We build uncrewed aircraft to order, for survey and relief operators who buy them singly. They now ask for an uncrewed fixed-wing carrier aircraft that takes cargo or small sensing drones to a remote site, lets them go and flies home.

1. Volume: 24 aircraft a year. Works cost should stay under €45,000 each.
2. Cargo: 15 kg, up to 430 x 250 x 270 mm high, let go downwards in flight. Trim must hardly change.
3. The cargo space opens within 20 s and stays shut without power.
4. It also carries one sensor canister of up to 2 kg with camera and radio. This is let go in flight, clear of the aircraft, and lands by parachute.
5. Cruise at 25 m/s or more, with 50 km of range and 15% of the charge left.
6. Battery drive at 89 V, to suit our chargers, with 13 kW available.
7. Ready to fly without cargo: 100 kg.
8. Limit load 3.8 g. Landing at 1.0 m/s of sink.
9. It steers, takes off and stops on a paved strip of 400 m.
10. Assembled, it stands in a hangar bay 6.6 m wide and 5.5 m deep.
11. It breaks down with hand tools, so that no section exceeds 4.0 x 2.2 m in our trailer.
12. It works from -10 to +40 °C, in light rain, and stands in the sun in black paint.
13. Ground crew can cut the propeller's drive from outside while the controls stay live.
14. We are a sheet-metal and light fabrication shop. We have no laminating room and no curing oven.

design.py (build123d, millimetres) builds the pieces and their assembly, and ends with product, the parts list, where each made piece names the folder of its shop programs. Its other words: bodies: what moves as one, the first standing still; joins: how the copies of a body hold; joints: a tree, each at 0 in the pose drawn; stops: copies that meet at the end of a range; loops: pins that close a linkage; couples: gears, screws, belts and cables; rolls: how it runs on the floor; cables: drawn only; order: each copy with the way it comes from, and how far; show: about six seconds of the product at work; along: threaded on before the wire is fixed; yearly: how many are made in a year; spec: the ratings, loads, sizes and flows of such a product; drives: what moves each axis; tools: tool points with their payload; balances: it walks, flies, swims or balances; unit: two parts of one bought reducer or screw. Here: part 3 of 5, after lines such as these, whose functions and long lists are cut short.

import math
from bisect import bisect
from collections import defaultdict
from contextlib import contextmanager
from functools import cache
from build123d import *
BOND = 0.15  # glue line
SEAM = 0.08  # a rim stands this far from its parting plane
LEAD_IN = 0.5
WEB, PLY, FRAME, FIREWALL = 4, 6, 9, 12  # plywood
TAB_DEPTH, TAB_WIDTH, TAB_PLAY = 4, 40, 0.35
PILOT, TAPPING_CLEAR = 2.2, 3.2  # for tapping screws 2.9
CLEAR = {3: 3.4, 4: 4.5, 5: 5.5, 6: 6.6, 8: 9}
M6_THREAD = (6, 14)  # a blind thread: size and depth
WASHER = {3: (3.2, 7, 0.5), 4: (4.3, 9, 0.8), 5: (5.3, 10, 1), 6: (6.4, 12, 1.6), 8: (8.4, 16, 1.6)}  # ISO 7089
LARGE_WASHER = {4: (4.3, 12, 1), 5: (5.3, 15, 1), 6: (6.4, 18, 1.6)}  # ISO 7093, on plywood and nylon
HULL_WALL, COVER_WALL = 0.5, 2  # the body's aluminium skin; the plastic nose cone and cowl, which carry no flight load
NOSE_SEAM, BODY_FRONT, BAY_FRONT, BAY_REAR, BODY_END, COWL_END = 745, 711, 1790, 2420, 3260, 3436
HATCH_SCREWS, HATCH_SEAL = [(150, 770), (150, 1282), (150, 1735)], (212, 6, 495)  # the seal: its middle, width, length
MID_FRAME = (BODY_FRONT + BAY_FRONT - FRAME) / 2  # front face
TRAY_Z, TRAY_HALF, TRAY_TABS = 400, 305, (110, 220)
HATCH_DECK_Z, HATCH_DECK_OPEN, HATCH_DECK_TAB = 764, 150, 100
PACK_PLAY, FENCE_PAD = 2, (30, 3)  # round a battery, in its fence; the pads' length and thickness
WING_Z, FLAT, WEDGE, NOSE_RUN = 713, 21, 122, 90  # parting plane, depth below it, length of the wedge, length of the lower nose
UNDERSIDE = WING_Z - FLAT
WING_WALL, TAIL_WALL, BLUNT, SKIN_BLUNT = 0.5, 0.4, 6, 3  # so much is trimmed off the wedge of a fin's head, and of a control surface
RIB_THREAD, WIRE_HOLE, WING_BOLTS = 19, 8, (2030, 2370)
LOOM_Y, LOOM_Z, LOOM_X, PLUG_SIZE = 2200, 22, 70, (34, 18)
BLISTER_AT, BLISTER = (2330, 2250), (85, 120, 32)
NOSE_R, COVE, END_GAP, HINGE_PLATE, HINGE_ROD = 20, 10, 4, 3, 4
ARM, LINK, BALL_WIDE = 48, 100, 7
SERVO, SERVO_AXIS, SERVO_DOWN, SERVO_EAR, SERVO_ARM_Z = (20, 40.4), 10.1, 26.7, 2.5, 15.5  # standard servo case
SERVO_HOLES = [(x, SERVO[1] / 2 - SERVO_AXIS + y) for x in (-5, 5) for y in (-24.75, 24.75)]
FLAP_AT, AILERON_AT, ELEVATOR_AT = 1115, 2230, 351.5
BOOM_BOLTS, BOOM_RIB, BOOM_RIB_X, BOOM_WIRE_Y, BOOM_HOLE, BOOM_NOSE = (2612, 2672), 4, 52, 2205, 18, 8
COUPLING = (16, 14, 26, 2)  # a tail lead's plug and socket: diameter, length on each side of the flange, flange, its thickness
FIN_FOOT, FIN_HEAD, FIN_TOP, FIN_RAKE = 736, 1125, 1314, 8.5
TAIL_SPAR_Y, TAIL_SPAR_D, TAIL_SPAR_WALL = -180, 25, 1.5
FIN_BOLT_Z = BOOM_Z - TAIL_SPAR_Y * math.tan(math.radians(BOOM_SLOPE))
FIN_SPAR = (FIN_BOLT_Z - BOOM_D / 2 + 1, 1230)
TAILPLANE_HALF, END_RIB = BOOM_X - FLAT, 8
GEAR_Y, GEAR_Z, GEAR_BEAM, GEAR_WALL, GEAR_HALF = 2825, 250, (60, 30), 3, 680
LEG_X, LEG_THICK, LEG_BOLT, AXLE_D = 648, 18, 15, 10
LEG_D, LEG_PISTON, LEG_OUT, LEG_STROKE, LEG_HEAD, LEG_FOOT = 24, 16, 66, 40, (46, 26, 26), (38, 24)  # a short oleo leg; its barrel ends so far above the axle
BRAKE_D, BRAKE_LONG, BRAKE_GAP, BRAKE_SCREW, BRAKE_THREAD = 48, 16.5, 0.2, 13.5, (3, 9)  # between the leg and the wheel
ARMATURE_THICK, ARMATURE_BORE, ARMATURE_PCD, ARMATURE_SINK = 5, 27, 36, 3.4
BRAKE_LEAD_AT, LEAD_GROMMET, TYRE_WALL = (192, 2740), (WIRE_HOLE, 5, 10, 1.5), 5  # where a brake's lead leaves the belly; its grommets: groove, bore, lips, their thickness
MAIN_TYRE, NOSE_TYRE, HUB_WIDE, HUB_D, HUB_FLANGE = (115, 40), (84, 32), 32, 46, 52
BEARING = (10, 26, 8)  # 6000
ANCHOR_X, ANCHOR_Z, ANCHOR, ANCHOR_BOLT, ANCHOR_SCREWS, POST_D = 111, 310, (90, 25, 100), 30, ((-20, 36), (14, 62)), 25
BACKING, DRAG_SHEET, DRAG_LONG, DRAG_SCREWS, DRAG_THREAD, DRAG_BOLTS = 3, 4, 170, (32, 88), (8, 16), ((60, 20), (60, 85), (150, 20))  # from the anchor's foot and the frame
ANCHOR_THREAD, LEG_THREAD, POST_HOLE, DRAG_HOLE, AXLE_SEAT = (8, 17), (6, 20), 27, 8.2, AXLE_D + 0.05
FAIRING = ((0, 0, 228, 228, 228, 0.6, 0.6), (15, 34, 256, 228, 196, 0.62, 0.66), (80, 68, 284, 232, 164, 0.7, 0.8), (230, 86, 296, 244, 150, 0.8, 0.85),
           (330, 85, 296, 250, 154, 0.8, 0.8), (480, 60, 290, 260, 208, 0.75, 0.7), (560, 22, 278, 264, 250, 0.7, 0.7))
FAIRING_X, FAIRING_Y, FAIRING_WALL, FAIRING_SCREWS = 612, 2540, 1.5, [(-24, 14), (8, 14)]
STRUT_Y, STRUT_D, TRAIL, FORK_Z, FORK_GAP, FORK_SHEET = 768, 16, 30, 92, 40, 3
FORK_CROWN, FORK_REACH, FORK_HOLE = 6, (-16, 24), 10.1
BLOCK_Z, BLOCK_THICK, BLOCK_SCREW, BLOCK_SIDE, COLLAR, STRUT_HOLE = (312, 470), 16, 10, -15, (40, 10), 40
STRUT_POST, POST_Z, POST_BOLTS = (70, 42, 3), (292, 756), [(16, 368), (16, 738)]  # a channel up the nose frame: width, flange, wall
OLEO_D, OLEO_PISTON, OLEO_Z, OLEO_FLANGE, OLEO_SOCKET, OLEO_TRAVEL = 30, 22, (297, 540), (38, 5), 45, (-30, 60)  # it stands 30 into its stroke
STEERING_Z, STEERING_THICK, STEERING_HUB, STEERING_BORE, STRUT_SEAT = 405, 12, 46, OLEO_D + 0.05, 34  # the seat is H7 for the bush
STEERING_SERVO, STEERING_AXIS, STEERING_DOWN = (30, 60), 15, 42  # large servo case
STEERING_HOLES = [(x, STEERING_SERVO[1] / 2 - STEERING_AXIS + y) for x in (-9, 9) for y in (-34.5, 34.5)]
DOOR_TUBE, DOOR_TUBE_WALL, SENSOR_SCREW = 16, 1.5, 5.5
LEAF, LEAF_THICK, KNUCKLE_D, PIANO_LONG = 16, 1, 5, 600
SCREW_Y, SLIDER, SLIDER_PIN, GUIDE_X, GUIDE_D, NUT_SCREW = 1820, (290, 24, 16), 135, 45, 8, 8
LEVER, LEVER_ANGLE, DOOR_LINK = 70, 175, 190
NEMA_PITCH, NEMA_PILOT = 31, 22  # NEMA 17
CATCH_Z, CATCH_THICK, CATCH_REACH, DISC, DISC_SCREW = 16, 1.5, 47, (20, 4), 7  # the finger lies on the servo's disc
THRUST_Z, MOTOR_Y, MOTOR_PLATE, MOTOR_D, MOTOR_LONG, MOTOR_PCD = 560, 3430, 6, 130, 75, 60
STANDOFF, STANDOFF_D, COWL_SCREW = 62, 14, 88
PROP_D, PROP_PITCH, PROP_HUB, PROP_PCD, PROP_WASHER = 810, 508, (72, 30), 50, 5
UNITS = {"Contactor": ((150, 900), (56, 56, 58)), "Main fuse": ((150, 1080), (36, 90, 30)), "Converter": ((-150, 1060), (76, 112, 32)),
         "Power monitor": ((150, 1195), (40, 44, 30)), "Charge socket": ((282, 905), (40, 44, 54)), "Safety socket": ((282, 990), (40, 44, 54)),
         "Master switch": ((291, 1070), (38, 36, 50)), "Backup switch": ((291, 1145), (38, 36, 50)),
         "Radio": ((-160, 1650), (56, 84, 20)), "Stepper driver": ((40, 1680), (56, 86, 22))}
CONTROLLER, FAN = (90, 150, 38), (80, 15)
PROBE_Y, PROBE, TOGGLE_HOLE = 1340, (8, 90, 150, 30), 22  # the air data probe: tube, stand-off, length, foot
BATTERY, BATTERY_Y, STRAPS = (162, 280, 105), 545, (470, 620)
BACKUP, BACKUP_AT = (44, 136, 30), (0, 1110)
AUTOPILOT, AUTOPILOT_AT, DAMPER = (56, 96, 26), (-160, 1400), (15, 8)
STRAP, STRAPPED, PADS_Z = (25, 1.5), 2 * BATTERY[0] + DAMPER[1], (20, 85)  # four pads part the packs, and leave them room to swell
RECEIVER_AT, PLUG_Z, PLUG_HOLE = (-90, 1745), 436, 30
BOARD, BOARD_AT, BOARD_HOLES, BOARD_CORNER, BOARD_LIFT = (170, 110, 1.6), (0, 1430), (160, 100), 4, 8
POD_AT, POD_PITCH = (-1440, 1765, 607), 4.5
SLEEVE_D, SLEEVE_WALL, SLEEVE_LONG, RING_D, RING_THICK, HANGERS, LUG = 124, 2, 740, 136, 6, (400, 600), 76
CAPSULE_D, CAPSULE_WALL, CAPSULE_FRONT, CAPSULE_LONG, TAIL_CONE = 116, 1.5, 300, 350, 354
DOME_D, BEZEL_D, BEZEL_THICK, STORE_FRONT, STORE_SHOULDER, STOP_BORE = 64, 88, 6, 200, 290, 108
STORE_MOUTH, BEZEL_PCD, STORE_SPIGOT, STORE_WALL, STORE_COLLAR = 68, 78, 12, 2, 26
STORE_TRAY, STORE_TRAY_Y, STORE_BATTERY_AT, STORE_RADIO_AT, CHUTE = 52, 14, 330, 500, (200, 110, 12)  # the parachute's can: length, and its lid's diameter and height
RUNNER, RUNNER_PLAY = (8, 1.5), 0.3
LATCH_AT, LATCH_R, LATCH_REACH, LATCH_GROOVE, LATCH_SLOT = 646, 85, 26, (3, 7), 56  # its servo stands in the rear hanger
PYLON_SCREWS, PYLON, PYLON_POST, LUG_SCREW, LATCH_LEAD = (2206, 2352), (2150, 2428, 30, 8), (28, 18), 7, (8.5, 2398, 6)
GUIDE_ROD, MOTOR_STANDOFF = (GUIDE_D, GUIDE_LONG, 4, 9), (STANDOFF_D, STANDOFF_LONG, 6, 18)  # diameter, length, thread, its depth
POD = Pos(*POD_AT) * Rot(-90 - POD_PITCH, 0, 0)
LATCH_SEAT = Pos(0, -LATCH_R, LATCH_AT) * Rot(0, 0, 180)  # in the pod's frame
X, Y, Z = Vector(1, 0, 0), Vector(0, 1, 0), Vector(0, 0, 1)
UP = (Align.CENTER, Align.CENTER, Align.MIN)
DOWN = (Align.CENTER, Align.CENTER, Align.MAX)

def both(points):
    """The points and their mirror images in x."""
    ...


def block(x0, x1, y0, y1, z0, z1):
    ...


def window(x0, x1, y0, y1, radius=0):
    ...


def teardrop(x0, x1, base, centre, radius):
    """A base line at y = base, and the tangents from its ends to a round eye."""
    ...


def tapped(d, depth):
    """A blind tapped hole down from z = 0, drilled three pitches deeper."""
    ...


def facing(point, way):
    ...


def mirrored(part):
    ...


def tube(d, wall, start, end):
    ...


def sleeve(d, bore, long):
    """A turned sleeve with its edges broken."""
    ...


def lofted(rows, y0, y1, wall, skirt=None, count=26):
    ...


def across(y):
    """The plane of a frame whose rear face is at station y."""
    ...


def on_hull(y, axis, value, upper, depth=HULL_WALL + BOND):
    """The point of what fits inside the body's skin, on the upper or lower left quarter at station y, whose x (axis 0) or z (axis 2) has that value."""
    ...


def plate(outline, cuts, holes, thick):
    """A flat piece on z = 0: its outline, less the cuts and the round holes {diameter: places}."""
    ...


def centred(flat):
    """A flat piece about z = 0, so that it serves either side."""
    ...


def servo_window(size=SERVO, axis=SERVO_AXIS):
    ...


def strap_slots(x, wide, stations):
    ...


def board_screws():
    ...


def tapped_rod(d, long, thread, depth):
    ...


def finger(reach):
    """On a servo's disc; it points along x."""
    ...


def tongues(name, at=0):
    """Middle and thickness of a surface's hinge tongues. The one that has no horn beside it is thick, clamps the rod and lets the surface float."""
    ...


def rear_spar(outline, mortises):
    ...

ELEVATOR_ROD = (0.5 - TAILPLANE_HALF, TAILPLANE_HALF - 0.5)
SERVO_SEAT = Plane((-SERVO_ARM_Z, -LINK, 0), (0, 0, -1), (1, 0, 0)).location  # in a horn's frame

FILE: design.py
def tail_rear_spar(long, mortises):
    half = FLAT - TAIL_WALL - BOND
    return rear_spar(window(-long / 2, long / 2, -half, half), mortises)


def make_fin_rear_spar():
    return tail_rear_spar(FIN_HEAD - FIN_FOOT, tongues("Rudder"))


def make_tailplane_rear_spar():
    return tail_rear_spar(2 * (TAILPLANE_HALF - END_RIB), [(0, HINGE_PLATE), *both(tongues("Elevator", ELEVATOR_AT))])


def make_fin_spar():
    with BuildPart() as spar:
        add(tube(TAIL_SPAR_D, TAIL_SPAR_WALL, *FIN_SPAR))
        with Locations(facing((0, 0, FIN_BOLT_Z), (1, 0, 0))):
            Cylinder(CLEAR[6] / 2, 2 * TAIL_SPAR_D, mode=Mode.SUBTRACT)
    return spar.part


def make_tailplane_spar():
    return tube(TAIL_SPAR_D, TAIL_SPAR_WALL, *ELEVATOR_ROD)


# ======== Landing gear

def gear_beam_holes():
    """{diameter: places}; the fairings' M3 threads are in the top wall only."""
    return {CLEAR[8]: both([(ANCHOR_X + way * ANCHOR_BOLT, 0) for way in (1, -1)]), CLEAR[6]: both([(LEG_X, way * LEG_BOLT) for way in (1, -1)]),
            3: both([(FAIRING_X + x, way * y) for x, y in FAIRING_SCREWS for way in (1, -1)])}


def beam_lead_holes():
    """In its front wall, for the brakes' leads"""
    return both([(BRAKE_LEAD_AT[0], -GEAR_BEAM[0] / 2, 0)])


def make_gear_beam():
    with BuildPart() as cross:
        with BuildSketch(Plane.YZ):
            RectangleRounded(*GEAR_BEAM, GEAR_WALL + 1)
            RectangleRounded(GEAR_BEAM[0] - 2 * GEAR_WALL, GEAR_BEAM[1] - 2 * GEAR_WALL, 1, mode=Mode.SUBTRACT)
        extrude(amount=GEAR_HALF, both=True)
        for d, places in gear_beam_holes().items():
            with Locations(*[(x, y, GEAR_BEAM[1] / 2) for x, y in places]):
                Hole(d / 2, 2 * GEAR_WALL if d == 3 else GEAR_BEAM[1])
        with Locations(*[facing(p, -Y) for p in beam_lead_holes()]):
            Hole(WIRE_HOLE / 2, 2 * GEAR_WALL)
    return cross.part


LEG_HIGH = GEAR_Z - GEAR_BEAM[1] / 2 - MAIN_TYRE[0] / 2


def make_gear_anchor():
    """Its y points up from its foot, and its z forward. Its outer end is screwed to the drag plate."""
    half, high = ANCHOR[0] / 2, ANCHOR[2]
    with BuildPart() as anchor:
        with BuildSketch():
            Polygon((-half, 0), (half, 0), (half, high), (half - 30, high), (-half, 40), align=None)
        extrude(amount=ANCHOR[1] / 2, both=True)
        with Locations(*ANCHOR_SCREWS):
            Hole(4)  # M8
        with Locations((4, 22)):
            Hole(12)
        with Locations(*[facing((way * ANCHOR_BOLT, 0, 0), -Y) for way in (1, -1)]):
            add(tapped(*ANCHOR_THREAD), mode=Mode.SUBTRACT)
        with Locations(*[facing((half, y, 0), X) for y in DRAG_SCREWS]):
            add(tapped(*DRAG_THREAD), mode=Mode.SUBTRACT)
    return anchor.part


def make_backing_plate():
    with BuildSketch() as outline:
        SlotArc(Edge.make_line(*ANCHOR_SCREWS), 32)
    return centred(plate(outline.sketch, [], {CLEAR[8]: ANCHOR_SCREWS}, BACKING))


def make_drag_plate():
    """Between the anchor and the rear keel. Its x runs aft from the frame, and its y up from the anchor's foot."""
    with BuildSketch() as outline:
        Polygon((0, 0), (DRAG_LONG, 0), (DRAG_LONG, 35), (75, ANCHOR[2] + 5), (0, ANCHOR[2] + 5), align=None)
        fillet(outline.vertices(), 4)
    return centred(plate(outline.sketch, [], {DRAG_HOLE: [(ANCHOR[1] / 2, z) for z in DRAG_SCREWS], CLEAR[6]: DRAG_BOLTS, 30: [(100, 40)]}, DRAG_SHEET))


GEAR_POST = (POST_D, CLEAR[8], ANCHOR_Z - GEAR_Z - GEAR_BEAM[1] / 2)
WHEEL_SPACER, FORK_SPACER = (14, AXLE_D + 0.2, HUB_WIDE - 2 * BEARING[2]), (14, AXLE_D + 0.2, (FORK_GAP - HUB_WIDE) / 2)
POST_SLEEVE, LEG_SLEEVE = ((d, CLEAR[bolt], GEAR_BEAM[1] - 2 * GEAR_WALL - BOND) for d, bolt in ((16, 8), (13, 6)))
THRUST_COLLAR = (COLLAR[0], OLEO_D + 0.1, COLLAR[1])


def make_gear_post():
    return sleeve(*GEAR_POST)


def make_post_sleeve():  # keeps the bolts from crushing the beam
    return sleeve(*POST_SLEEVE)


def make_leg_sleeve():
    return sleeve(*LEG_SLEEVE)


def make_wheel_spacer():
    return sleeve(*WHEEL_SPACER)


def make_fork_spacer():
    return sleeve(*FORK_SPACER)


def make_thrust_collar():
    return sleeve(*THRUST_COLLAR)


HUB_BORE, HUB_LIP, HUB_SEAT = 22, 3, BEARING[1] - 0.01  # seats M7 for 6000 bearings


def armature_screws():
    return [tuple(Vector(0, ARMATURE_PCD / 2).rotate(Axis.Z, turn))[:2] for turn in (0, 120, 240)]


def make_wheel_hub():
    half, seat = HUB_WIDE / 2, HUB_SEAT / 2
    side = [(HUB_BORE / 2, half - BEARING[2]), (seat, half - BEARING[2]), (seat, half - LEAD_IN), (seat + LEAD_IN, half), (HUB_FLANGE / 2 - LEAD_IN, half),
            (HUB_FLANGE / 2, half - LEAD_IN), (HUB_FLANGE / 2, half - HUB_LIP), (HUB_D / 2, half - HUB_LIP)]
    with BuildPart() as hub:
        with BuildSketch(Plane.XZ):
            Polygon(*side, *[(r, -z) for r, z in side[::-1]], align=None)
        revolve(axis=Axis.Z)
        with Locations(*[facing((x, y, -half), -Z) for x, y in armature_screws()]):
            add(tapped(*BRAKE_THREAD), mode=Mode.SUBTRACT)  # for a brake's armature
    return hub.part

@cache
def fairing():
    """The whole left fairing about its own centre line, with its bosses and the openings for the beam and the leg."""
    y, top, long = GEAR_Y - FAIRING_Y, GEAR_Z + GEAR_BEAM[1] / 2, FAIRING[-1][0]
    screws = [(x, y + way * v, top) for x, v in FAIRING_SCREWS for way in (1, -1)]
    with BuildPart() as room:
        add(lofted(FAIRING, 3, long - 2, FAIRING_WALL))
        with Locations(*screws):
            Cylinder(6, 60, align=UP, mode=Mode.SUBTRACT)
    with BuildPart() as shell:
        add(lofted(FAIRING, 1, long, 0))
        add(room.part, mode=Mode.SUBTRACT)
        add(block(-100, -40, y - GEAR_BEAM[0] / 2 - 0.5, y + GEAR_BEAM[0] / 2 + 0.5, top - GEAR_BEAM[1] - 0.5, top + 0.5), mode=Mode.SUBTRACT)
        add(block(LEG_X - FAIRING_X - LEG_D / 2 - 1, LEG_X - FAIRING_X + LEG_D / 2 + 1, y - LEG_D / 2 - 1, y + LEG_D, 100, 200), mode=Mode.SUBTRACT)
        with Locations(*[(x, v, z + 60) for x, v, z in screws]):
            CounterBoreHole(CLEAR[3] / 2, 3.5, 56, 60)
    return shell.part


def fairing_half(way):
    y = GEAR_Y - FAIRING_Y
    with BuildPart() as half:
        add(fairing())
        add(block(-100, 100, *sorted((y + way * SEAM, y + way * 400)), 0, 400), mode=Mode.INTERSECT)
    return half.part


@cache
def make_fairing_nose_left():
    return fairing_half(-1)


def make_fairing_nose_right():
    return mirrored(make_fairing_nose_left())


@cache
def make_fairing_tail_left():
    return fairing_half(1)


def make_fairing_tail_right():
    return mirrored(make_fairing_tail_left())


PISTON_Z = OLEO_Z[0] - OLEO_TRAVEL[1] - 2  # its lower end
STRUT = (FORK_Z - 1, PISTON_Z + OLEO_SOCKET)  # its top bears on the socket's floor
CROSS_PIN, CROSS_PIN_Z = 5, STRUT[1] - 12
PIN_SEAT, PIN_SLIP = CROSS_PIN - 0.025, CROSS_PIN + 0.02  # tight in the strut, free in the piston


def make_nose_strut():
    with BuildPart() as strut:
        add(tube(STRUT_D, 0, *STRUT))
        with Locations(facing((0, 0, CROSS_PIN_Z), X)):
            Cylinder(PIN_SEAT / 2, 2 * STRUT_D, mode=Mode.SUBTRACT)
    return strut.part


def make_fork_crown():
    return plate(window(-FORK_GAP / 2, FORK_GAP / 2, *FORK_REACH), [], {STRUT_D + 0.2: [(0, 0)]}, FORK_CROWN)


def make_fork_leg():
    """About the axle, which runs along z; y points up."""
    top = FORK_Z + FORK_CROWN / 2 - NOSE_TYRE[0] / 2
    front, rear = (y - TRAIL for y in FORK_REACH)
    with BuildPart() as leg:
        with BuildSketch():
            add(window(front, rear, top - 14, top))
            add(teardrop(front, rear, top - 14, (0, 0), 12))
            Circle(FORK_HOLE / 2, mode=Mode.SUBTRACT)
        extrude(amount=FORK_SHEET / 2, both=True)
    return leg.part


BLOCK_BACK, BLOCK_HALF = BODY_FRONT + FRAME + STRUT_POST[2] - STRUT_Y, STRUT_POST[0] / 2 - STRUT_POST[2] - 0.05


def strut_post_holes():
    """Place and way in: through the web, then through the flanges."""
    web = [((x, 0, z), Y) for x, z in both([*((BLOCK_SCREW, z) for z in BLOCK_Z), *POST_BOLTS])]
    return web + [((way * STRUT_POST[0] / 2, STRUT_Y + BLOCK_SIDE - BODY_FRONT - FRAME, z), X * -way) for way in (1, -1) for z in BLOCK_Z]


def make_strut_post():
    """It leads the leg's moment to the tray and the hatch deck."""
    wide, flange, wall = STRUT_POST
    with BuildPart() as post:
        with BuildSketch(Plane.XY.offset(POST_Z[0])):
            add(window(-wide / 2, wide / 2, 0, flange))
            add(window(wall - wide / 2, wide / 2 - wall, wall, flange), mode=Mode.SUBTRACT)
        extrude(amount=POST_Z[1] - POST_Z[0])
        for at, way in strut_post_holes():
            with Locations(facing(at, -way)):
                Hole(CLEAR[6] / 2, wall)
    return post.part


def make_strut_block():
    with BuildPart() as bearing:
        with BuildSketch() as outline:
            add(window(-BLOCK_HALF, BLOCK_HALF, BLOCK_BACK, STRUT_SEAT / 2 + 8))
            fillet(outline.vertices().group_by(Axis.Y)[-1], 26)
        extrude(amount=BLOCK_THICK / 2, both=True)
        Hole(STRUT_SEAT / 2)
        chamfer(bearing.edges().filter_by(GeomType.CIRCLE).filter_by(lambda e: e.is_closed), LEAD_IN)
        for way in (1, -1):
            with Locations(facing((way * BLOCK_SCREW, BLOCK_BACK, 0), -Y), facing((way * BLOCK_HALF, BLOCK_SIDE, 0), X * way)):
                add(tapped(*M6_THREAD), mode=Mode.SUBTRACT)
    return bearing.part


def make_steering_arm():
    with BuildPart() as arm:
        with BuildSketch():
            lean = math.asin((STEERING_HUB / 2 - 5.5) / ARM)
            side = Vector(-math.sin(lean), math.cos(lean))
            hub, eye = side * (STEERING_HUB / 2), Vector(-ARM, 0) + side * 5.5
            with BuildLine():
                Line(hub, eye)
                ThreePointArc(eye, (-ARM - 5.5, 0), (eye.X, -eye.Y))
                Line((eye.X, -eye.Y), (hub.X, -hub.Y))
                ThreePointArc((hub.X, -hub.Y), (STEERING_HUB / 2, 0), hub)
            make_face()
        extrude(amount=STEERING_THICK / 2, both=True)
        Hole(STEERING_BORE / 2)
        chamfer(arm.edges().filter_by(GeomType.CIRCLE).filter_by(lambda e: e.is_closed), LEAD_IN)
        with Locations((-ARM, 0)):
            Hole(1.5)  # M3
        with Locations(facing((0, 0, 0), -Y)):
            Cylinder(3, STEERING_HUB, align=UP, mode=Mode.SUBTRACT)  # M6, for the set screw on the barrel's flat
    return arm.part


# ======== Motor mount

def make_motor_plate():
    with BuildPart() as disc:
        with BuildSketch():
            Circle(COWL_SCREW + 11)
            Circle(14, mode=Mode.SUBTRACT)
            for radius, start, d in ((MOTOR_PCD / 2, 45, CLEAR[6]), (STANDOFF * math.sqrt(2), 45, CLEAR[6]), (COWL_SCREW, 0, 4), (56, 0, 40)):
                with PolarLocations(radius, 4, start):
                    Circle(d / 2, mode=Mode.SUBTRACT)
        extrude(amount=-MOTOR_PLATE)
    return disc.part


def make_motor_standoff():
    return tapped_rod(*MOTOR_STANDOFF)


def prop_bolts():
    return [(PROP_PCD / 2 * math.cos(k * math.pi / 3), PROP_PCD / 2 * math.sin(k * math.pi / 3)) for k in range(6)]


def make_prop_washer():
    return plate(Face(Wire.make_circle(PROP_HUB[0] / 2 - 2)), [], {CLEAR[5]: prop_bolts(), 10.4: [(0, 0)]}, PROP_WASHER)


# ======== Underwing pod

LATCH_PLANE = LATCH_AT + CATCH_Z + CATCH_THICK / 2
COLLAR_AT = CAPSULE_FRONT + CAPSULE_LONG
STORE_END = COLLAR_AT + STORE_COLLAR + CAPSULE_LONG
CAPSULE_SEAT = CAPSULE_D / 2 - CAPSULE_WALL - BOND  # the radius of what is bonded into the store's tubes


def make_pod_sleeve():
    with BuildPart() as pod:
        add(tube(SLEEVE_D, SLEEVE_WALL, 0, SLEEVE_LONG))
        with BuildSketch(Plane.XZ):
            with Locations((0, LATCH_PLANE)):
                SlotOverall(LATCH_SLOT, LATCH_GROOVE[0])
        extrude(amount=SLEEVE_D, mode=Mode.SUBTRACT)
    return pod.part


def make_pod_latch():
    """It swings through the sleeve's slot into the store's groove. The store's pull lies along the servo's shaft, and doesn't turn it."""
    return finger(LATCH_REACH)


def pod_ring(lug):
    with BuildPart() as ring:
        with BuildSketch():
            Circle(RING_D / 2)
            if lug:
                add(window(-14, 14, -LUG - 7, -RING_D / 2 + 4, 3))
                with Locations(*both([(LUG_SCREW, -LUG)])):
                    Circle(TAPPING_CLEAR / 2, mode=Mode.SUBTRACT)
            Circle((SLEEVE_D + BOND) / 2, mode=Mode.SUBTRACT)
        extrude(amount=RING_THICK)
    return ring.part


def make_pod_rim():
    return pod_ring(False)


def make_pod_hanger():
    return pod_ring(True)


def make_pod_stop():
    """The store's shoulder is pushed home against it."""
    d = SLEEVE_D - 2 * SLEEVE_WALL - BOND
    return tube(d, (d - STOP_BORE) / 2, 0, RING_THICK)


def make_pod_capsule():
    return tube(CAPSULE_D, CAPSULE_WALL, 0, CAPSULE_LONG)


def bezel_screws():
    return [tuple(Vector(BEZEL_PCD / 2, 0).rotate(Axis.Z, turn))[:2] for turn in range(45, 360, 90)]


def make_store_nose():
    neck, r, shoulder, joint = STOP_BORE / 2 - 1, CAPSULE_D / 2, STORE_SHOULDER - STORE_FRONT, CAPSULE_FRONT - STORE_FRONT
    flare, lip = ((BEZEL_D / 2, 0), (neck, shoulder / 2), (neck, shoulder)), 10
    with BuildPart() as nose:
        with BuildSketch(Plane.XZ):
            with BuildLine():
                Bezier(*flare)
                Bezier(*[(x - STORE_WALL, z) for x, z in flare])
                Line(flare[0], (BEZEL_D / 2 - STORE_WALL, 0))
                Polyline(flare[-1], (r - 1, shoulder), (r, shoulder + 2), (r, joint), (CAPSULE_SEAT, joint), (CAPSULE_SEAT, joint + STORE_SPIGOT - 1),
                         (CAPSULE_SEAT - LEAD_IN, joint + STORE_SPIGOT), (CAPSULE_SEAT - STORE_WALL, joint + STORE_SPIGOT), (CAPSULE_SEAT - STORE_WALL, shoulder + 6),
                         (neck - STORE_WALL, shoulder + 3), (neck - STORE_WALL, shoulder))
            make_face()
            add(window(STORE_MOUTH / 2, BEZEL_D / 2, 0, lip))
        revolve(axis=Axis.Z)
        with Locations(*bezel_screws()):
            Cylinder(PILOT / 2, lip, align=UP, mode=Mode.SUBTRACT)
    return nose.part


def tray_slot(play):
    return window(-STORE_TRAY / 2 - play, STORE_TRAY / 2 + play, STORE_TRAY_Y - play, STORE_TRAY_Y + PLY + play)


def make_store_bezel():
    """With its screws out, it draws the camera and the tray from the store."""
    with BuildPart() as bezel:
        Cylinder(BEZEL_D / 2, BEZEL_THICK, align=DOWN)
        chamfer(bezel.edges().group_by(Axis.Z)[0], 1.5)
        Hole(WIRE_HOLE / 2)
        with Locations(*bezel_screws()):
            Hole(TAPPING_CLEAR / 2)
        extrude(tray_slot(BOND), amount=TAB_DEPTH, dir=-Z, mode=Mode.SUBTRACT)
    return bezel.part


def store_radio_screws():
    return [(0, STORE_RADIO_AT + way * (UNITS["Radio"][1][1] / 2 + 6)) for way in (1, -1)]


def make_store_tray():
    outline = window(-STORE_TRAY / 2, STORE_TRAY / 2, STORE_FRONT - TAB_DEPTH, LATCH_PLANE + 8, 2)
    return plate(outline, strap_slots(0, BACKUP[0], [STORE_BATTERY_AT]), {PILOT: store_radio_screws()}, PLY)


def make_store_collar():
    """It joins the store's two tubes, is grooved all round for the latch, and holds the tray's far end."""
    (wide, deep), r, groove, bore = LATCH_GROOVE, CAPSULE_D / 2, LATCH_PLANE - COLLAR_AT, CAPSULE_SEAT - STORE_WALL
    with BuildPart() as collar:
        with BuildSketch(Plane.XZ) as section:
            add(window(bore, CAPSULE_SEAT, -STORE_SPIGOT, STORE_COLLAR + STORE_SPIGOT))
            chamfer(section.vertices().group_by(Axis.X)[-1], LEAD_IN)
            add(window(bore, r, 0, STORE_COLLAR))
            add(window(r - deep - STORE_WALL, r, groove - wide / 2 - 3, groove + wide / 2 + 3))
            add(window(0, r, groove - STORE_WALL / 2, groove + STORE_WALL / 2))
            add(window(r - deep, r, groove - wide / 2, groove + wide / 2), mode=Mode.SUBTRACT)
        revolve(axis=Axis.Z)
        extrude(tray_slot(0.3), amount=STORE_COLLAR, dir=Z, mode=Mode.SUBTRACT)
        Hole(WIRE_HOLE / 2)
    return collar.part


def make_pod_tail():
    """It is bonded over the lid of the parachute's can, and leaves with it."""
    r, seat = CAPSULE_D / 2, CHUTE[1] / 2 + BOND
    with BuildPart() as tail:
        with BuildSketch(Plane.XZ):
            with BuildLine():
                for wall in (0, CAPSULE_WALL):
                    Bezier((r - wall, 0), (r - wall, 0.55 * TAIL_CONE), (0.55 * r - wall, TAIL_CONE - wall), (0, TAIL_CONE - wall))
                Line((0, TAIL_CONE), (0, TAIL_CONE - CAPSULE_WALL))
                Line((r, 0), (r - CAPSULE_WALL, 0))
            make_face()
            add(window(seat, r - CAPSULE_WALL / 2, 0, CHUTE[2]))
        revolve(axis=Axis.Z)
    return tail.part


PYLON_SEAT = Pos(POD_AT[0], 0, UNDERSIDE)


def make_pylon():
    front, rear, wide, thick = PYLON
    axis = Plane(PYLON_SEAT.inverse() * POD)
    with BuildPart() as pylon:
        extrude(window(-wide / 2, wide / 2, front, rear, 8), amount=thick, dir=(0, 0, -1))
        for at, long in zip(HANGERS, (PYLON_POST[1], LATCH_AT - HANGERS[1] - RING_THICK)):
            with BuildSketch(axis.offset(at + RING_THICK)):
                add(window(-PYLON_POST[0] / 2, PYLON_POST[0] / 2, -150, -SLEEVE_D / 2 - 4, 4))
            extrude(amount=long)
            with Locations(*[axis.location * Pos(x, y, at + RING_THICK) for x, y in both([(LUG_SCREW, -LUG)])]):
                Cylinder(PILOT / 2, 11, align=UP, mode=Mode.SUBTRACT)
        with BuildSketch(Plane(axis.location * LATCH_SEAT)):
            add(servo_window())
        extrude(amount=-SERVO_DOWN - 0.5, mode=Mode.SUBTRACT)
        with Locations(*[axis.location * LATCH_SEAT * Pos(*p) for p in SERVO_HOLES]):
            Cylinder(PILOT / 2, 10, align=DOWN, mode=Mode.SUBTRACT)
        with Locations(LATCH_LEAD[:2]):
            Cylinder(LATCH_LEAD[2] / 2, 3 * thick, align=DOWN, mode=Mode.SUBTRACT)
        add(block(-50, 50, 0, 3000, 0, 100), mode=Mode.SUBTRACT)
        with Locations(*[(0, y) for y in PYLON_SCREWS]):
            Hole(CLEAR[5] / 2, thick)
    return pylon.part


def make_power_board():
    return plate(window(-BOARD[0] / 2, BOARD[0] / 2, -BOARD[1] / 2, BOARD[1] / 2, BOARD_CORNER), [], {TAPPING_CLEAR: [(x - BOARD_AT[0], y - BOARD_AT[1]) for x, y in board_screws()]}, BOARD[2])


# ======== Standard parts and bought units

CAP_HEAD = {3: (5.5, 2.5), 4: (7, 3), 5: (8.5, 4), 6: (10, 5), 8: (13, 6)}  # ISO 4762: diameter, key
LOCKNUT = {3: (5.5, 2.4, 4), 4: (7, 3.2, 5), 5: (8, 4.7, 6.2), 6: (10, 5.2, 7), 8: (13, 6.8, 9.2)}  # ISO 10511: flats, hexagon, height
BUSHES = {"Hinge bush": (4, 5.5, 4, 9.5, 0.75), "Guide bush": (8, 10, 10, 15, 1), "Strut bush": (30, 34, 16, 42, 2)}
AXLES = {"Main axle": 70, "Nose axle": 45}  # ISO 7379 shoulder screws, M8
TEE_NUT = (17, 1.2, 6.5, 8)  # flange, its thickness, barrel, height
STEPPER, STEPPER_LONG, LEAD, LEAD_SCREW, LEAD_NUT = 42.3, 40, 2, (8, 200), (22, 3.5, 10.2, 15)
SENSOR, RECEIVER, ANTENNA, EAR = (20, 13, 12), (50, 50, 14), (15, 45), 3
SENSOR_SINK, TOGGLE_PIVOT = 4, (10, 8, 2)  # the pivot: diameter, width, depth under the outer side
BALL_D, EYE, LINKS = 7.6, (11, 4.4), {"Pushrod": (LINK, 3), "Door link": (DOOR_LINK, 5)}  # length, rod
GROMMET, SPLITTER = (BOOM_HOLE, COUPLING[0], 8), (30, 20, 14)
SPACER = (6, 3.2, BOARD_LIFT)


def socket_screw(d, long, head, high, key, crown):
    with BuildPart() as screw:
        Cylinder(head / 2, high, align=UP)
        chamfer(screw.edges().group_by(Axis.Z)[-1], crown)
        Cylinder(d / 2, long, align=DOWN)
        with BuildSketch(Plane.XY.offset(high)):
            RegularPolygon(key / 2, 6, major_radius=False)
        extrude(amount=-0.55 * high, mode=Mode.SUBTRACT)
    return screw.part


def make_screw(d, long):
    return socket_screw(d, long, CAP_HEAD[d][0], d, CAP_HEAD[d][1], d / 10)


def make_button_screw():
    return socket_screw(4, 20, 7.6, 2.2, 2.5, 1.5)


def make_tapping_screw(long):
    with BuildPart() as screw:
        with BuildSketch(Plane.XZ):
            Polygon((0, -long), (0.3, -long), (1.45, 2.3 - long), (1.45, 0), (2.75, 0), (2.75, 1.4), (1.8, 2.4), (0, 2.4), align=None)
        revolve(axis=Axis.Z)
        with Locations((0, 0, 2.4)):
            Box(3, 0.6, 2.4, mode=Mode.SUBTRACT)
            Box(0.6, 3, 2.4, mode=Mode.SUBTRACT)
    return screw.part


def make_set_screw(d=3, long=5):
    with BuildPart() as screw:
        Cylinder(d / 2, long, align=DOWN)
        with BuildSketch():
            RegularPolygon(d / 4, 6, major_radius=False)
        extrude(amount=-0.4 * long, mode=Mode.SUBTRACT)
    return screw.part


OLEO_FLAT = OLEO_D / 2 - 1


def make_oleo_barrel():
    """The leg's air spring and oil damper; splines inside turn the piston with it."""
    with BuildPart() as barrel:
        with Locations((0, 0, OLEO_Z[0])):
            Cylinder(OLEO_D / 2, OLEO_Z[1] - OLEO_Z[0], align=UP)
            Cylinder(OLEO_FLANGE[0] / 2, OLEO_FLANGE[1], align=UP)
        chamfer(barrel.edges().group_by(Axis.Z)[-1], 1)
        with Locations((0, 0, OLEO_Z[0])):
            Cylinder(OLEO_PISTON / 2 + 0.03, 2 * OLEO_TRAVEL[1] + OLEO_SOCKET, align=UP, mode=Mode.SUBTRACT)
        add(block(-OLEO_D, -OLEO_FLAT, -OLEO_D, OLEO_D, STEERING_Z + 1, STEERING_Z + STEERING_THICK - 1), mode=Mode.SUBTRACT)
    return barrel.part


def make_oleo_piston():
    with BuildPart() as piston:
        with Locations((0, 0, PISTON_Z)):
            Cylinder(OLEO_PISTON / 2, OLEO_Z[0] - PISTON_Z + OLEO_TRAVEL[1] + OLEO_SOCKET, align=UP)
            Cylinder(STRUT_D / 2 + 0.03, OLEO_SOCKET, align=UP, mode=Mode.SUBTRACT)
        with Locations(facing((0, 0, CROSS_PIN_Z), X)):
            Cylinder(PIN_SLIP / 2, OLEO_D, mode=Mode.SUBTRACT)
    return piston.part


def make_main_leg():
    """An oleo leg's barrel, about the axle, which runs along z; y points up. Splines inside keep the piston from turning."""
    with BuildPart() as barrel:
        with Locations(facing((0, LEG_HIGH, 0), Y)):
            Cylinder(LEG_D / 2, LEG_HIGH - LEG_OUT, align=DOWN)
        add(block(-LEG_HEAD[0] / 2, LEG_HEAD[0] / 2, LEG_HIGH - LEG_HEAD[1], LEG_HIGH, -LEG_HEAD[2] / 2, LEG_HEAD[2] / 2))
        with Locations(facing((0, LEG_OUT, 0), Y)):
            Cylinder(LEG_PISTON / 2 + 0.03, LEG_OUT + LEG_STROKE, align=UP, mode=Mode.SUBTRACT)
        with Locations(*[facing((way * LEG_BOLT, LEG_HIGH, 0), Y) for way in (1, -1)]):
            add(tapped(*LEG_THREAD), mode=Mode.SUBTRACT)
    return barrel.part


def make_main_piston():
    with BuildPart() as piston:
        with BuildSketch():
            SlotOverall(*LEG_FOOT)
        extrude(amount=LEG_THICK / 2, both=True)
        with Locations(facing((0, 0, 0), Y)):
            Cylinder(LEG_PISTON / 2, 2 * LEG_OUT, align=UP)
        Hole(AXLE_SEAT / 2)
        with Locations(*both([(BRAKE_SCREW, 0)])):
            Hole(CLEAR[3] / 2)
    return piston.part


def make_brake_magnet():
    """The coil in its pot, with the lining; its sleeve bears on the wheel's inner ring."""
    with BuildPart() as magnet:
        Cylinder(BRAKE_D / 2, BRAKE_LONG - ARMATURE_THICK - BRAKE_GAP, align=UP)
        Cylinder(WHEEL_SPACER[0] / 2, BRAKE_LONG, align=UP)
        Hole(WHEEL_SPACER[1] / 2)
        with Locations(*both([(BRAKE_SCREW, 0)])):
            Cylinder(BRAKE_THREAD[0] / 2, BRAKE_THREAD[1], align=UP, mode=Mode.SUBTRACT)
    return magnet.part


def make_brake_armature():
    """Its back lies on z = 0. The diaphragm spring on which its face closes the gap is left undrawn"""
    with BuildPart() as armature:
        Cylinder(BRAKE_D / 2, ARMATURE_THICK, align=DOWN)
        Hole(ARMATURE_BORE / 2)
        with Locations(*[facing((x, y, -ARMATURE_THICK), -Z) for x, y in armature_screws()]):
            CounterBoreHole(CLEAR[3] / 2, 3.25, ARMATURE_SINK)
    return armature.part


def make_washer(d, series=WASHER):
    bore, outside, thick = series[d]
    return tube(outside, (outside - bore) / 2, 0, thick)


def make_locknut(d):
    flats, hexagon, high = LOCKNUT[d]
    with BuildPart() as nut:
        with BuildSketch():
            RegularPolygon(flats / 2, 6, major_radius=False)
        extrude(amount=hexagon)
        Cylinder(0.47 * flats, high, align=UP)
        Hole(d / 2)
    return nut.part


def make_tee_nut():
    flange, thick, barrel, high = TEE_NUT
    with BuildPart() as nut:
        Cylinder(flange / 2, thick, align=UP)
        Cylinder(barrel / 2, high - thick, align=DOWN)
        Hole(2.5)
    return nut.part


def make_dowel(d, long):
    with BuildPart() as pin:
        Cylinder(d / 2, long, align=UP)
        chamfer(pin.edges().filter_by(GeomType.CIRCLE), d / 10)
    return pin.part


def make_bush(name):
    """As pressed home; it is sold some 0.05 larger than its H7 seat"""
    bore, outside, long, flange, thick = BUSHES[name]
    with BuildPart() as bush:
        Cylinder(flange / 2, thick, align=UP)
        Cylinder(outside / 2, long - thick, align=DOWN)
        Hole(bore / 2 + 0.025)
    return bush.part


def make_bearing_inner():
    return tube(15.1, (15.1 - BEARING[0]) / 2, 0, BEARING[2])


def make_bearing_outer():
    return tube(BEARING[1], (BEARING[1] - 15.2) / 2, 0, BEARING[2])


def make_axle(name):
    long = AXLES[name]
    with BuildPart() as axle:
        add(socket_screw(AXLE_D, long, 16, 7, 5, 0.6))
        with Locations((0, 0, -long)):
            Cylinder(4, 13, align=DOWN)
    return axle.part


def make_tyre(d, wide):
    bead, crown = HUB_WIDE / 2 - HUB_LIP, d / 2 - wide / 2
    with BuildPart() as tyre:
        with BuildSketch(Plane.XZ):
            with BuildLine():
                Polyline((HUB_FLANGE / 2, bead), (HUB_D / 2, bead), (HUB_D / 2, -bead), (HUB_FLANGE / 2, -bead), (max(crown, HUB_FLANGE / 2 + 5), -wide / 2))
                Line((HUB_FLANGE / 2, bead), (max(crown, HUB_FLANGE / 2 + 5), wide / 2))
                EllipticalCenterArc((max(crown, HUB_FLANGE / 2 + 5), 0), min(wide / 2, (d - HUB_FLANGE) / 2 - 5), wide / 2, start_angle=-90, arc_size=180)
            make_face()
        revolve(axis=Axis.Z)
    return tyre.part


def make_air_tyre():
    """Its tube and valve are left undrawn"""
    d, wide = MAIN_TYRE
    with BuildPart() as tyre:
        add(make_tyre(d, wide))
        with BuildSketch(Plane.XZ):
            with Locations(((d + HUB_D) / 4, 0)):
                Ellipse((d - HUB_D) / 4 - TYRE_WALL, wide / 2 - TYRE_WALL)
        revolve(axis=Axis.Z, mode=Mode.SUBTRACT)
    return tyre.part


def make_servo(size=SERVO, axis=SERVO_AXIS, down=SERVO_DOWN, holes=SERVO_HOLES):
    with BuildPart() as case:
        extrude(Pos(0, 0, -down) * window(-size[0] / 2, size[0] / 2, -axis, size[1] - axis, 1), amount=down + 10)
        extrude(window(-size[0] / 2, size[0] / 2, -axis - 7, size[1] - axis + 7, 1.5), amount=SERVO_EAR)
        Cylinder(6.5, 11.6, align=UP)
        with Locations(*holes):
            Hole(TAPPING_CLEAR / 2)
        with Locations((0, 0, 11.6)):
            Hole(3.03, 9)
    return case.part


def make_steering_servo():
    return make_servo(STEERING_SERVO, STEERING_AXIS, STEERING_DOWN, STEERING_HOLES)


def make_servo_output():
    """The shaft with its splined arm, which points along x."""
    with BuildPart() as output:
        with BuildSketch(Plane.XY.offset(SERVO_ARM_Z)):
            Circle(6)
            add(Rot(0, 0, -90) * teardrop(-5.9, 5.9, 1, (0, ARM), 4))
            with Locations((ARM, 0)):
                Circle(1.55, mode=Mode.SUBTRACT)
        extrude(amount=HINGE_PLATE / 2, both=True)
        with Locations((0, 0, 2.65)):
            Cylinder(3, SERVO_ARM_Z - 2.65, align=UP)
    return output.part


def make_catch_servo():
    return make_servo()


def make_catch_disc():
    """A servo's shaft with a round horn."""
    with BuildPart() as output:
        with Locations((0, 0, CATCH_Z)):
            Cylinder(DISC[0] / 2, DISC[1], align=DOWN)
            Cylinder(3, CATCH_Z - 2.65, align=DOWN)
        with Locations(*both([(DISC_SCREW, 0, CATCH_Z)])):
            Hole(1.5)  # M3
    return output.part


def make_link(long, d):
    """A rod with a ball cup at each end: one at the origin, one along -y."""
    with BuildPart() as link:
        with Locations(facing((0, -long / 2, 0), Y)):
            Cylinder(d / 2, long - 2 * EYE[0])
        with Locations(facing((0, -14, 0), Y), facing((0, 14 - long, 0), Y)):
            Cylinder(EYE[1] / 2 - 0.1, 20)
        with Locations(facing((0, 0, 0), X), facing((0, -long, 0), X)):
            Cylinder(EYE[0] / 2, EYE[1])
            Sphere(BALL_D / 2 + 0.03, mode=Mode.SUBTRACT)
    return link.part


def make_steering_link():
    """A pushrod with a preloaded spring cartridge, which gives either way before the servo's gears do."""
    with BuildPart() as link:
        add(make_link(*LINKS["Pushrod"]))
        with Locations(facing((0, -LINK / 2, 0), Y)):
            Cylinder(6, 44)
    return link.part


def make_link_ball():
    with BuildPart() as ball:
        Sphere(BALL_D / 2)
        Box(BALL_D, BALL_D, BALL_WIDE - 1.4, mode=Mode.INTERSECT)
        Cylinder(2.4, BALL_WIDE)
        Hole(1.53)
    return ball.part


def piano_leaf(moving):
    """About its pin, which runs along y; the fixed leaf points up."""
    roll, back = PIANO_LONG / 15, -KNUCKLE_D / 2
    with BuildPart() as leaf:
        add(block(back, back + LEAF_THICK, -PIANO_LONG / 2, PIANO_LONG / 2, *((-LEAF, 0) if moving else (0, LEAF))))
        with Locations(Rot(90, 0, 0)):
            Cylinder(KNUCKLE_D / 2, PIANO_LONG)
        with GridLocations(0, 2 * roll, 1, 8 if moving else 7):
            Box(KNUCKLE_D + 1, roll + 0.1, KNUCKLE_D + 1, mode=Mode.SUBTRACT)
        with Locations(Rot(90, 0, 0)):
            Cylinder(1.28, PIANO_LONG, mode=Mode.SUBTRACT) if moving else Cylinder(1.25, PIANO_LONG)
    return leaf.part


def make_fixed_leaf():
    return piano_leaf(False)


def make_door_leaf():
    return piano_leaf(True)


def stepper_holes():
    return both([(NEMA_PITCH / 2, way * NEMA_PITCH / 2) for way in (1, -1)])


def make_stepper():
    with BuildPart() as motor:
        Box(STEPPER, STEPPER, STEPPER_LONG, align=DOWN)
        chamfer(motor.edges().filter_by(Axis.Z), 4.5)
        Cylinder(NEMA_PILOT / 2, 2, align=UP)
        with Locations(*stepper_holes()):
            Hole(1.5, 4.5)
        with Locations((0, 0, 2)):
            Hole(LEAD_SCREW[0] / 2 + 0.03, 32.05)
    return motor.part


def make_lead_screw():
    return tube(LEAD_SCREW[0], 0, -30, LEAD_SCREW[1])


def make_lead_nut():
    flange, thick, barrel, long = LEAD_NUT
    with BuildPart() as nut:
        Cylinder(flange / 2, thick, align=UP)
        with Locations((0, 0, thick + 1.5)):
            Cylinder(barrel / 2, long, align=DOWN)
        Hole(LEAD_SCREW[0] / 2 + 0.05)
        with PolarLocations(NUT_SCREW, 4):
            Hole(1.75)
    return nut.part


def casing(wide, long, high, corner=3):
    with BuildPart() as case:
        Box(wide, long, high, align=UP)
        fillet(case.edges().filter_by(Axis.Z), corner)
        chamfer(case.edges().group_by(Axis.Z)[-1], corner / 3)
    return case.part


def flanged_unit(wide, long, high, studs=0):
    """A sealed unit with an ear at each end, and terminal studs on top."""
    with BuildPart() as unit:
        add(casing(wide, long, high))
        extrude(window(-10, 10, -long / 2 - 12, long / 2 + 12, 4), amount=EAR)
        with GridLocations(0, long + 12, 1, 2):
            Hole(TAPPING_CLEAR / 2)
        if studs:
            with Locations((0, 0, high)):
                with GridLocations(0, long - 22, 1, 2):
                    Cylinder(7, studs, align=UP)
    return unit.part


def make_contactor():
    return flanged_unit(*UNITS["Contactor"][1], 10)


def make_main_fuse():
    return flanged_unit(*UNITS["Main fuse"][1], 10)


def make_converter():
    return flanged_unit(*UNITS["Converter"][1])


def make_power_monitor():
    return flanged_unit(*UNITS["Power monitor"][1], 10)


TOGGLE_SEAT = Plane((UNITS["Master switch"][1][0] / 2 - TOGGLE_PIVOT[2], 0, PLUG_Z - TRAY_Z), Y, X).location


def make_master_switch():
    with BuildPart() as case:
        add(flanged_unit(*UNITS["Master switch"][1]))
        with Locations(TOGGLE_SEAT * facing((0, 0, 0), X)):
            Cylinder(TOGGLE_PIVOT[0] / 2 + 0.03, TOGGLE_PIVOT[1] + 0.1, mode=Mode.SUBTRACT)
    return case.part


def make_master_toggle():
    """About its pivot, which runs along x."""
    with BuildPart() as toggle:
        with Locations(facing((0, 0, 0), X)):
            Cylinder(TOGGLE_PIVOT[0] / 2, TOGGLE_PIVOT[1])
        Box(6, 4, 18, align=UP)
    return toggle.part


def make_radio():
    return flanged_unit(*UNITS["Radio"][1])


def make_stepper_driver():
    return flanged_unit(*UNITS["Stepper driver"][1])


def make_motor_controller():
    wide, long, high = CONTROLLER
    with BuildPart() as unit:
        add(flanged_unit(wide, long, high))
        with Locations((0, 0, high)):
            with GridLocations(8, 0, 10, 1):
                Box(5, long - 30, 24, mode=Mode.SUBTRACT)  # between its cooling fins
            Box(FAN[0], FAN[0], FAN[1], align=UP)
            Cylinder(FAN[0] / 2 - 2, FAN[1], align=UP, mode=Mode.SUBTRACT)
            Cylinder(FAN[0] / 5, FAN[1], align=UP)  # the fan's hub; its blades are left off
    return unit.part


def make_safety_socket():
    size = UNITS["Safety socket"][1]
    with BuildPart() as socket:
        add(flanged_unit(*size))
        with Locations(facing((size[0] / 2, 0, PLUG_Z - TRAY_Z), X)):
            Hole(10, 18)
    return socket.part


def make_safety_plug():
    with BuildPart() as plug:
        Cylinder(10, 17, align=DOWN)
        Cylinder(13.5, 16, align=UP)
        with Locations((0, 0, 16)):
            Box(6, 22, 12, align=UP)
    return plug.part


def make_battery():
    return casing(*BATTERY, 6)


def make_backup_battery():
    return casing(*BACKUP)


def make_strap(wide, high):
    """A closed band round a pack of that size and the board under it."""
    with BuildPart() as strap:
        with BuildSketch(Plane.XZ):
            add(window(-wide / 2 - STRAP[1], wide / 2 + STRAP[1], -PLY - STRAP[1], high + STRAP[1], STRAP[1]))
            add(window(-wide / 2, wide / 2, -PLY, high), mode=Mode.SUBTRACT)
        extrude(amount=STRAP[0] / 2, both=True)
    return strap.part


def make_autopilot():
    return casing(*AUTOPILOT)


def make_damper():
    return tube(DAMPER[0], 0, 0, DAMPER[1])


def make_fence_pad():
    with BuildPart() as pad:
        Box(*FENCE_PAD, FRAME, align=(Align.CENTER, Align.MAX, Align.MIN))
    return pad.part


def make_tail_coupling():
    """A socket with its plug in it, drawn as one piece"""
    d, long, flange, thick = COUPLING
    with BuildPart() as pair:
        Cylinder(d / 2, 2 * long)
        Cylinder(flange / 2, thick, align=UP)
    return pair.part


def make_grommet(d, bore, long):
    return tube(d, (d - bore) / 2, 0, long)


def make_tail_splitter():
    return casing(*SPLITTER, 2)


def make_receiver():
    return casing(*RECEIVER, 8)


def make_door_sensor():
    with BuildPart() as sensor:
        add(casing(*SENSOR, 1.5))
        with Locations(*[facing((way * SENSOR_SCREW, SENSOR[1] / 2, SENSOR[2] / 2), Y) for way in (1, -1)]):
            CounterBoreHole(TAPPING_CLEAR / 2, 3, SENSOR_SINK)
    return sensor.part


def make_board_spacer():
    return tube(SPACER[0], (SPACER[0] - SPACER[1]) / 2, 0, SPACER[2])


def make_antenna():
    with BuildPart() as stub:
        Cylinder(ANTENNA[0] / 2, ANTENNA[1], align=UP)
        fillet(stub.edges().group_by(Axis.Z)[-1], 4)
        Cylinder(3, 12, align=DOWN)
    return stub.part


def make_air_data_probe():
    """A pitot-static tube on a mast, with the sensor in its foot. Its z points out of the skin."""
    d, off, long, foot = PROBE
    with BuildPart() as probe:
        Cylinder(foot / 2, 12, align=UP)
        with BuildSketch():
            Ellipse(d / 2 - 0.5, d)
        extrude(amount=off)
        with Locations(facing((0, d + 2, off), -Y)):
            Cylinder(d / 2, long, align=UP)
        with Locations(facing((0, d + 2 - long, off), -Y)):
            CounterSinkHole(1, d / 2 - 1, 30)
        Cylinder(3, 12, align=DOWN)
    return probe.part


def make_hatch_seal():
    """The hatch squeezes it from 12 to about 8 high; it is drawn squeezed, with that slope"""
    middle, wide, long = HATCH_SEAL
    top = [(u, on_hull(MID_FRAME, 0, middle + u, True).Z + HULL_WALL - HATCH_DECK_Z) for u in (wide / 2, -wide / 2)]
    with BuildPart() as seal:
        with BuildSketch(Plane.XZ):
            Polygon((-wide / 2, 0), (wide / 2, 0), *top, align=None)
        extrude(amount=long / 2, both=True)
    return seal.part


def make_blister():
    with BuildPart() as radome:
        with BuildSketch():
            SlotOverall(BLISTER[1], BLISTER[0], rotation=90)
        extrude(amount=-BLISTER[2])
        fillet(radome.edges().group_by(Axis.Z)[0], BLISTER[2] - 10)
    return radome.part


def make_pod_dome():
    """A camera under a smoked dome; its lead comes out through the stub."""
    with BuildPart() as dome:
        Cylinder(DOME_D / 2, DOME_D / 2 + 8, align=UP)
        fillet(dome.edges().group_by(Axis.Z)[-1], DOME_D / 2 - 1)
        Cylinder(WIRE_HOLE / 2 - BOND, BEZEL_THICK, align=DOWN)
    return dome.part


def make_parachute():
    """A can whose spring throws off the lid and throws the canopy out; the lid stands on z = 0."""
    long, lid, high = CHUTE
    with BuildPart() as can:
        Cylinder(CAPSULE_SEAT, long, align=DOWN)
        Cylinder(lid / 2, high, align=UP)
        chamfer(can.edges().group_by(Axis.Z)[0] + can.edges().group_by(Axis.Z)[-1], 1)
    return can.part


def make_lead_grommet(wall):
    groove, bore, lips, lip = LEAD_GROMMET
    with BuildPart() as grommet:
        Cylinder(lips / 2, wall + 2 * lip)
        chamfer(grommet.edges().filter_by(GeomType.CIRCLE), 0.8)
        add(tube(lips, (lips - groove) / 2, -wall / 2, wall / 2), mode=Mode.SUBTRACT)
        Hole(bore / 2)
    return grommet.part


def make_pod_runner():
    with BuildPart() as runner:
        Box(*RUNNER, SLEEVE_LONG - STORE_SHOULDER, align=(Align.CENTER, Align.MIN, Align.MIN))
    return runner.part

def make_wing_plug():
    """Its face lies on z = 0."""
    with BuildPart() as plug:
        Box(*PLUG_SIZE, FRAME, align=DOWN)
        Box(PLUG_SIZE[0] - 4, PLUG_SIZE[1] - 4, 8, align=UP)
        with Locations((0, 0, -FRAME)):
            Box(PLUG_SIZE[0] + 4, PLUG_SIZE[1] + 4, 10, align=DOWN)
    return plug.part


def make_wing_socket():
    with BuildPart() as socket:
        Box(*PLUG_SIZE, FRAME, align=UP)
        Box(PLUG_SIZE[0] - 3.6, PLUG_SIZE[1] - 3.6, 7.5, align=UP, mode=Mode.SUBTRACT)
        with Locations((0, 0, FRAME)):
            Box(PLUG_SIZE[0] + 4, PLUG_SIZE[1] + 4, 10, align=UP)
    return socket.part


def motor_bolts():
    return both([(MOTOR_PCD / 2 * math.sqrt(0.5), way * MOTOR_PCD / 2 * math.sqrt(0.5)) for way in (1, -1)])


def make_motor_stator():
    with BuildPart() as stator:
        Cylinder(MOTOR_D / 2, 8, align=UP)
        Cylinder(MOTOR_D / 2 - 8, MOTOR_LONG - 18, align=UP)
        Cylinder(16, MOTOR_LONG - 15.05, align=UP)
        Hole(10.03)
        with Locations(*[facing(p, -Z) for p in motor_bolts()]):
            Hole(3, 12)
    return stator.part


def make_motor_rotor():
    with BuildPart() as rotor:
        with Locations((0, 0, MOTOR_LONG)):
            Cylinder(MOTOR_D / 2, MOTOR_LONG - 10, align=DOWN)
        chamfer(rotor.edges().group_by(Axis.Z)[-1], 8)
        Cylinder(MOTOR_D / 2 - 7, MOTOR_LONG - 15, align=UP, mode=Mode.SUBTRACT)
        Cylinder(10, MOTOR_LONG, align=UP)
        with Locations((0, 0, MOTOR_LONG)):
            with PolarLocations(46, 6, 30):
                Hole(8, 15)  # cooling holes
            with Locations(*prop_bolts()):
                Hole(2.5, 12)
            Cylinder(5, PROP_HUB[1] + PROP_WASHER, align=UP)
    return rotor.part


BLADE = ((30, 34, 22), (70, 46, 17), (130, 62, 12), (200, 66, 9), (280, 56, 7), (350, 40, 5), (392, 24, 3), (PROP_D / 2, 8, 1.5))  # radius, chord, thickness


def make_propeller():
    """Turning right-handed about z, it drives the air along z."""
    with BuildPart() as blade:
        for radius, chord, thick in BLADE:
            with BuildSketch(Plane.XZ.offset(radius)):
                with Locations((0, PROP_HUB[1] / 2)):
                    Ellipse(chord / 2, thick / 2, rotation=-min(32, math.degrees(math.atan(PROP_PITCH / (2 * math.pi * radius)))))
        loft()
    with BuildPart() as propeller:
        Cylinder(PROP_HUB[0] / 2, PROP_HUB[1], align=UP)
        with PolarLocations(0, 2):
            add(blade.part)
        Hole(5.03)
        with Locations(*prop_bolts()):
            Hole(CLEAR[5] / 2)
    return propeller.part


# ======== Fitting: where each copy stands, what holds it, and when it goes in

AT, BODIES = defaultdict(list), defaultdict(list, airframe=[])
JOINS, JOINTS, LOOPS, DRIVES, CABLES, ORDER = [], [], [], [], [], []
BENCH = [[]]  # the steps of the aircraft, then those of the groups being built beside it
OVER_X, OVER_Y, TURNED = Rot(0, 90, 0), Rot(-90, 0, 0), Rot(180, 0, 0)  # z along x, along y, and down
SERVO_RATING, STEERING_RATING = {"rated": 2, "peak": 5.9, "speed": 300}, {"rated": 8, "peak": 23.5, "speed": 150}


def along(place, way):
    return (Rot(*place.orientation) * Pos(way)).position


def listed(v):
    return [round(c, 4) + 0 for c in v]


@contextmanager
def aside(name):
    """What is fitted within is built beside the aircraft."""
    BENCH.append([])
    yield
    ORDER.append({"group": name, "steps": BENCH.pop()})


class Fitter:
    """Fits pieces where it is told; the right side's fitter takes the left side's places and mirrors them.
    In a name, * stands for the side."""

    def __init__(self, side, hand):
        self.side, self.hand = side, hand

    def named(self, name):
        return name.replace("*", self.side)

    def vector(self, v):
        v = Vector(v)
        return Vector(self.hand * v.X, v.Y, v.Z)

    def fit(self, name, place, way=None, travel=0, body=None, even="x", then=(), **joins):
        """way: where it comes from, in its own axes; without one it goes in with the piece before.
        even: its own axis that a mirror may turn round. then: further moves on its way out."""
        name, plane = self.named(name), Plane(place)
        x, z = (self.vector(v) * (self.hand if even == axis else 1) for v, axis in ((plane.x_dir, "x"), (plane.z_dir, "z")))
        AT[name].append(Plane(self.vector(plane.origin), x, z).location)
        copy, steps = f"{name}-{len(AT[name])}", BENCH[-1]
        move = self.move(along(place, way), travel, then) if way else {}
        if steps and (not way or steps[-1]["put"][0].startswith(name + "-") and move.items() <= steps[-1].items()):
            steps[-1]["put"].append(copy)
        else:
            steps.append({"put": [copy], **move})
        if body:
            BODIES[self.named(body)].append(copy)
        for kind, others in joins.items():
            JOINS.extend([copy, other, kind] for other in ([others] if isinstance(others, str) else others))
        return copy

    def move(self, way, travel, then):
        way = self.vector(way).normalized()
        return {"path": [listed(way * travel), *(listed(self.vector(v)) for v in then)]} if then else {"from": listed(way), "travel": travel}

    def bring(self, group, way, travel, then=()):
        BENCH[-1].append({"put": ["@" + self.named(group)], **self.move(way, travel, then)})

    def bolt(self, d, long, faces, grip=0, body=None, washer=True, name=None, then=(), large=None, nut_then=()):
        """Screws down into the faces; with a grip, a locknut lies that far below each. large: "head" or "nut", the end that bears on plywood or nylon.
        Screws in tapped holes go in with medium threadlocker, which is no listed join"""
        far = [face * Pos(0, 0, -grip) * TURNED for face in faces if grip]
        for end, seats, piece, travel in (("head", faces, name or f"Screw M{d}x{long}", long + 2), ("nut", far, f"Locknut M{d}", long - grip + 1)):
            kind, series = ("Large washer", LARGE_WASHER) if end == large else ("Washer", WASHER)
            lift, way_out = series[d][2] * washer, then if end == "head" else nut_then
            for seat in seats * washer:
                self.fit(f"{kind} M{d}", seat, Z, travel, body, then=way_out)
            for seat in seats:
                self.fit(piece, seat * Pos(0, 0, lift), Z, travel, body, then=way_out)

    def tap(self, long, faces, then=()):
        for face in faces:
            self.fit(f"Tapping screw 2.9x{long}", face, Z, long + 2, then=then)

    def pivot(self, place, way):
        return {"at": listed(self.vector(place.position)), "axis": listed(self.vector(along(place, way)) * self.hand)}

    def hinge(self, body, place, way, on="airframe", **more):
        JOINTS.append({"name": self.named(body), "type": "hinge", "on": self.named(on), "moves": self.named(body), **self.pivot(place, way), **more})

    def servo(self, body, seat, turn, travel, names=("Servo", "Servo output"), sheet=0, holes=SERVO_HOLES):
        """A servo on its four screws, its arm turned so far. Through a sheet they have nuts."""
        unit = [self.fit(names[0], seat, Z if travel else -X, travel or 70), self.fit(names[1], seat * Rot(0, 0, turn), body=body, even="y")]
        ears = [seat * Pos(x, y, SERVO_EAR) for x, y in holes]
        if sheet:
            self.bolt(3, 10, ears, SERVO_EAR + sheet, washer=False)
        else:
            self.tap(9.5, ears, (Z * 100, Y * 100) * bool(travel))
        return unit

    def link(self, name, place, long, driver, follower, screws, then=(), nut_then=()):
        """A ball link from the follower's pin at the origin to the driver's; screws: the length and grip at each."""
        rod, ends = follower + " link", [(place * OVER_X, follower), (place * Pos(0, -long) * OVER_X, driver)]
        self.fit(name, place, X, 12, rod, then=then)
        for end, body in ends:
            self.fit(name + " ball", end, body=body)
        for (end, body), (screw, grip) in zip(ends, screws):
            self.bolt(3, screw, [end * Pos(0, 0, BALL_WIDE / 2)], grip and BALL_WIDE + grip, body, washer=False, then=then * (not grip), nut_then=nut_then)
        self.hinge(rod, ends[1][0], Z, driver)
        LOOPS.append({"between": [self.named(rod), self.named(follower)], **self.pivot(ends[0][0], Z)})

    def pushrod(self, body, horn, unit, angle=0, grip=HINGE_PLATE, name="Pushrod", rating=SERVO_RATING):
        """The parallelogram between a servo's arm and a horn."""
        eye = (Rot(-angle, 0, 0) * Pos((HINGE_PLATE + BALL_WIDE) / 2, 0, -ARM)).position
        self.hinge(body + " arm", horn * SERVO_SEAT, -Z)
        self.link(name, horn * Pos(eye), LINK, body + " arm", body, ((16, grip), (16, HINGE_PLATE)))
        DRIVES.append({"joint": self.named(body), "by": unit, **rating})

    def lead(self, d, colour, *corners, on="airframe", to=None):
        """A cable in straight runs, with a bend at each corner. to: the body that carries its end, if it is another."""
        points = [self.vector(p.position if isinstance(p, Location) else p) for p in corners]
        ways = [(b - a).normalized() for a, b in zip(points, points[1:])]
        through = [(points[0], ways[0])]
        for p, before, after in zip(points[1:], ways, ways[1:]):
            reach = 3.2 * d * max(math.tan(math.radians(before.get_angle(after)) / 2), 0.3)
            through += [(p - before * reach, before), (p + after * reach, after)]
        CABLES.append({"d": d, "finish": colour + " rubber", "through": [*([on, listed(p), listed(w)] for p, w in through), [self.named(to or on), listed(points[-1]), listed(ways[-1])]]})


LEFT, RIGHT = SIDES = Fitter("left", 1), Fitter("right", -1)
fit, bring, bolt, tap, lead = LEFT.fit, LEFT.bring, LEFT.bolt, LEFT.tap, LEFT.lead
HERE = Location()


def station(y):
    """On a frame's rear face: x as the aircraft's, y up, z forward."""
    return across(y).location


def on_tray(name):
    return Pos(*UNITS[name][0], TRAY_Z)


OUT_OF_POST = (Y * 130, Z * 260)  # aft, and up through the hatch
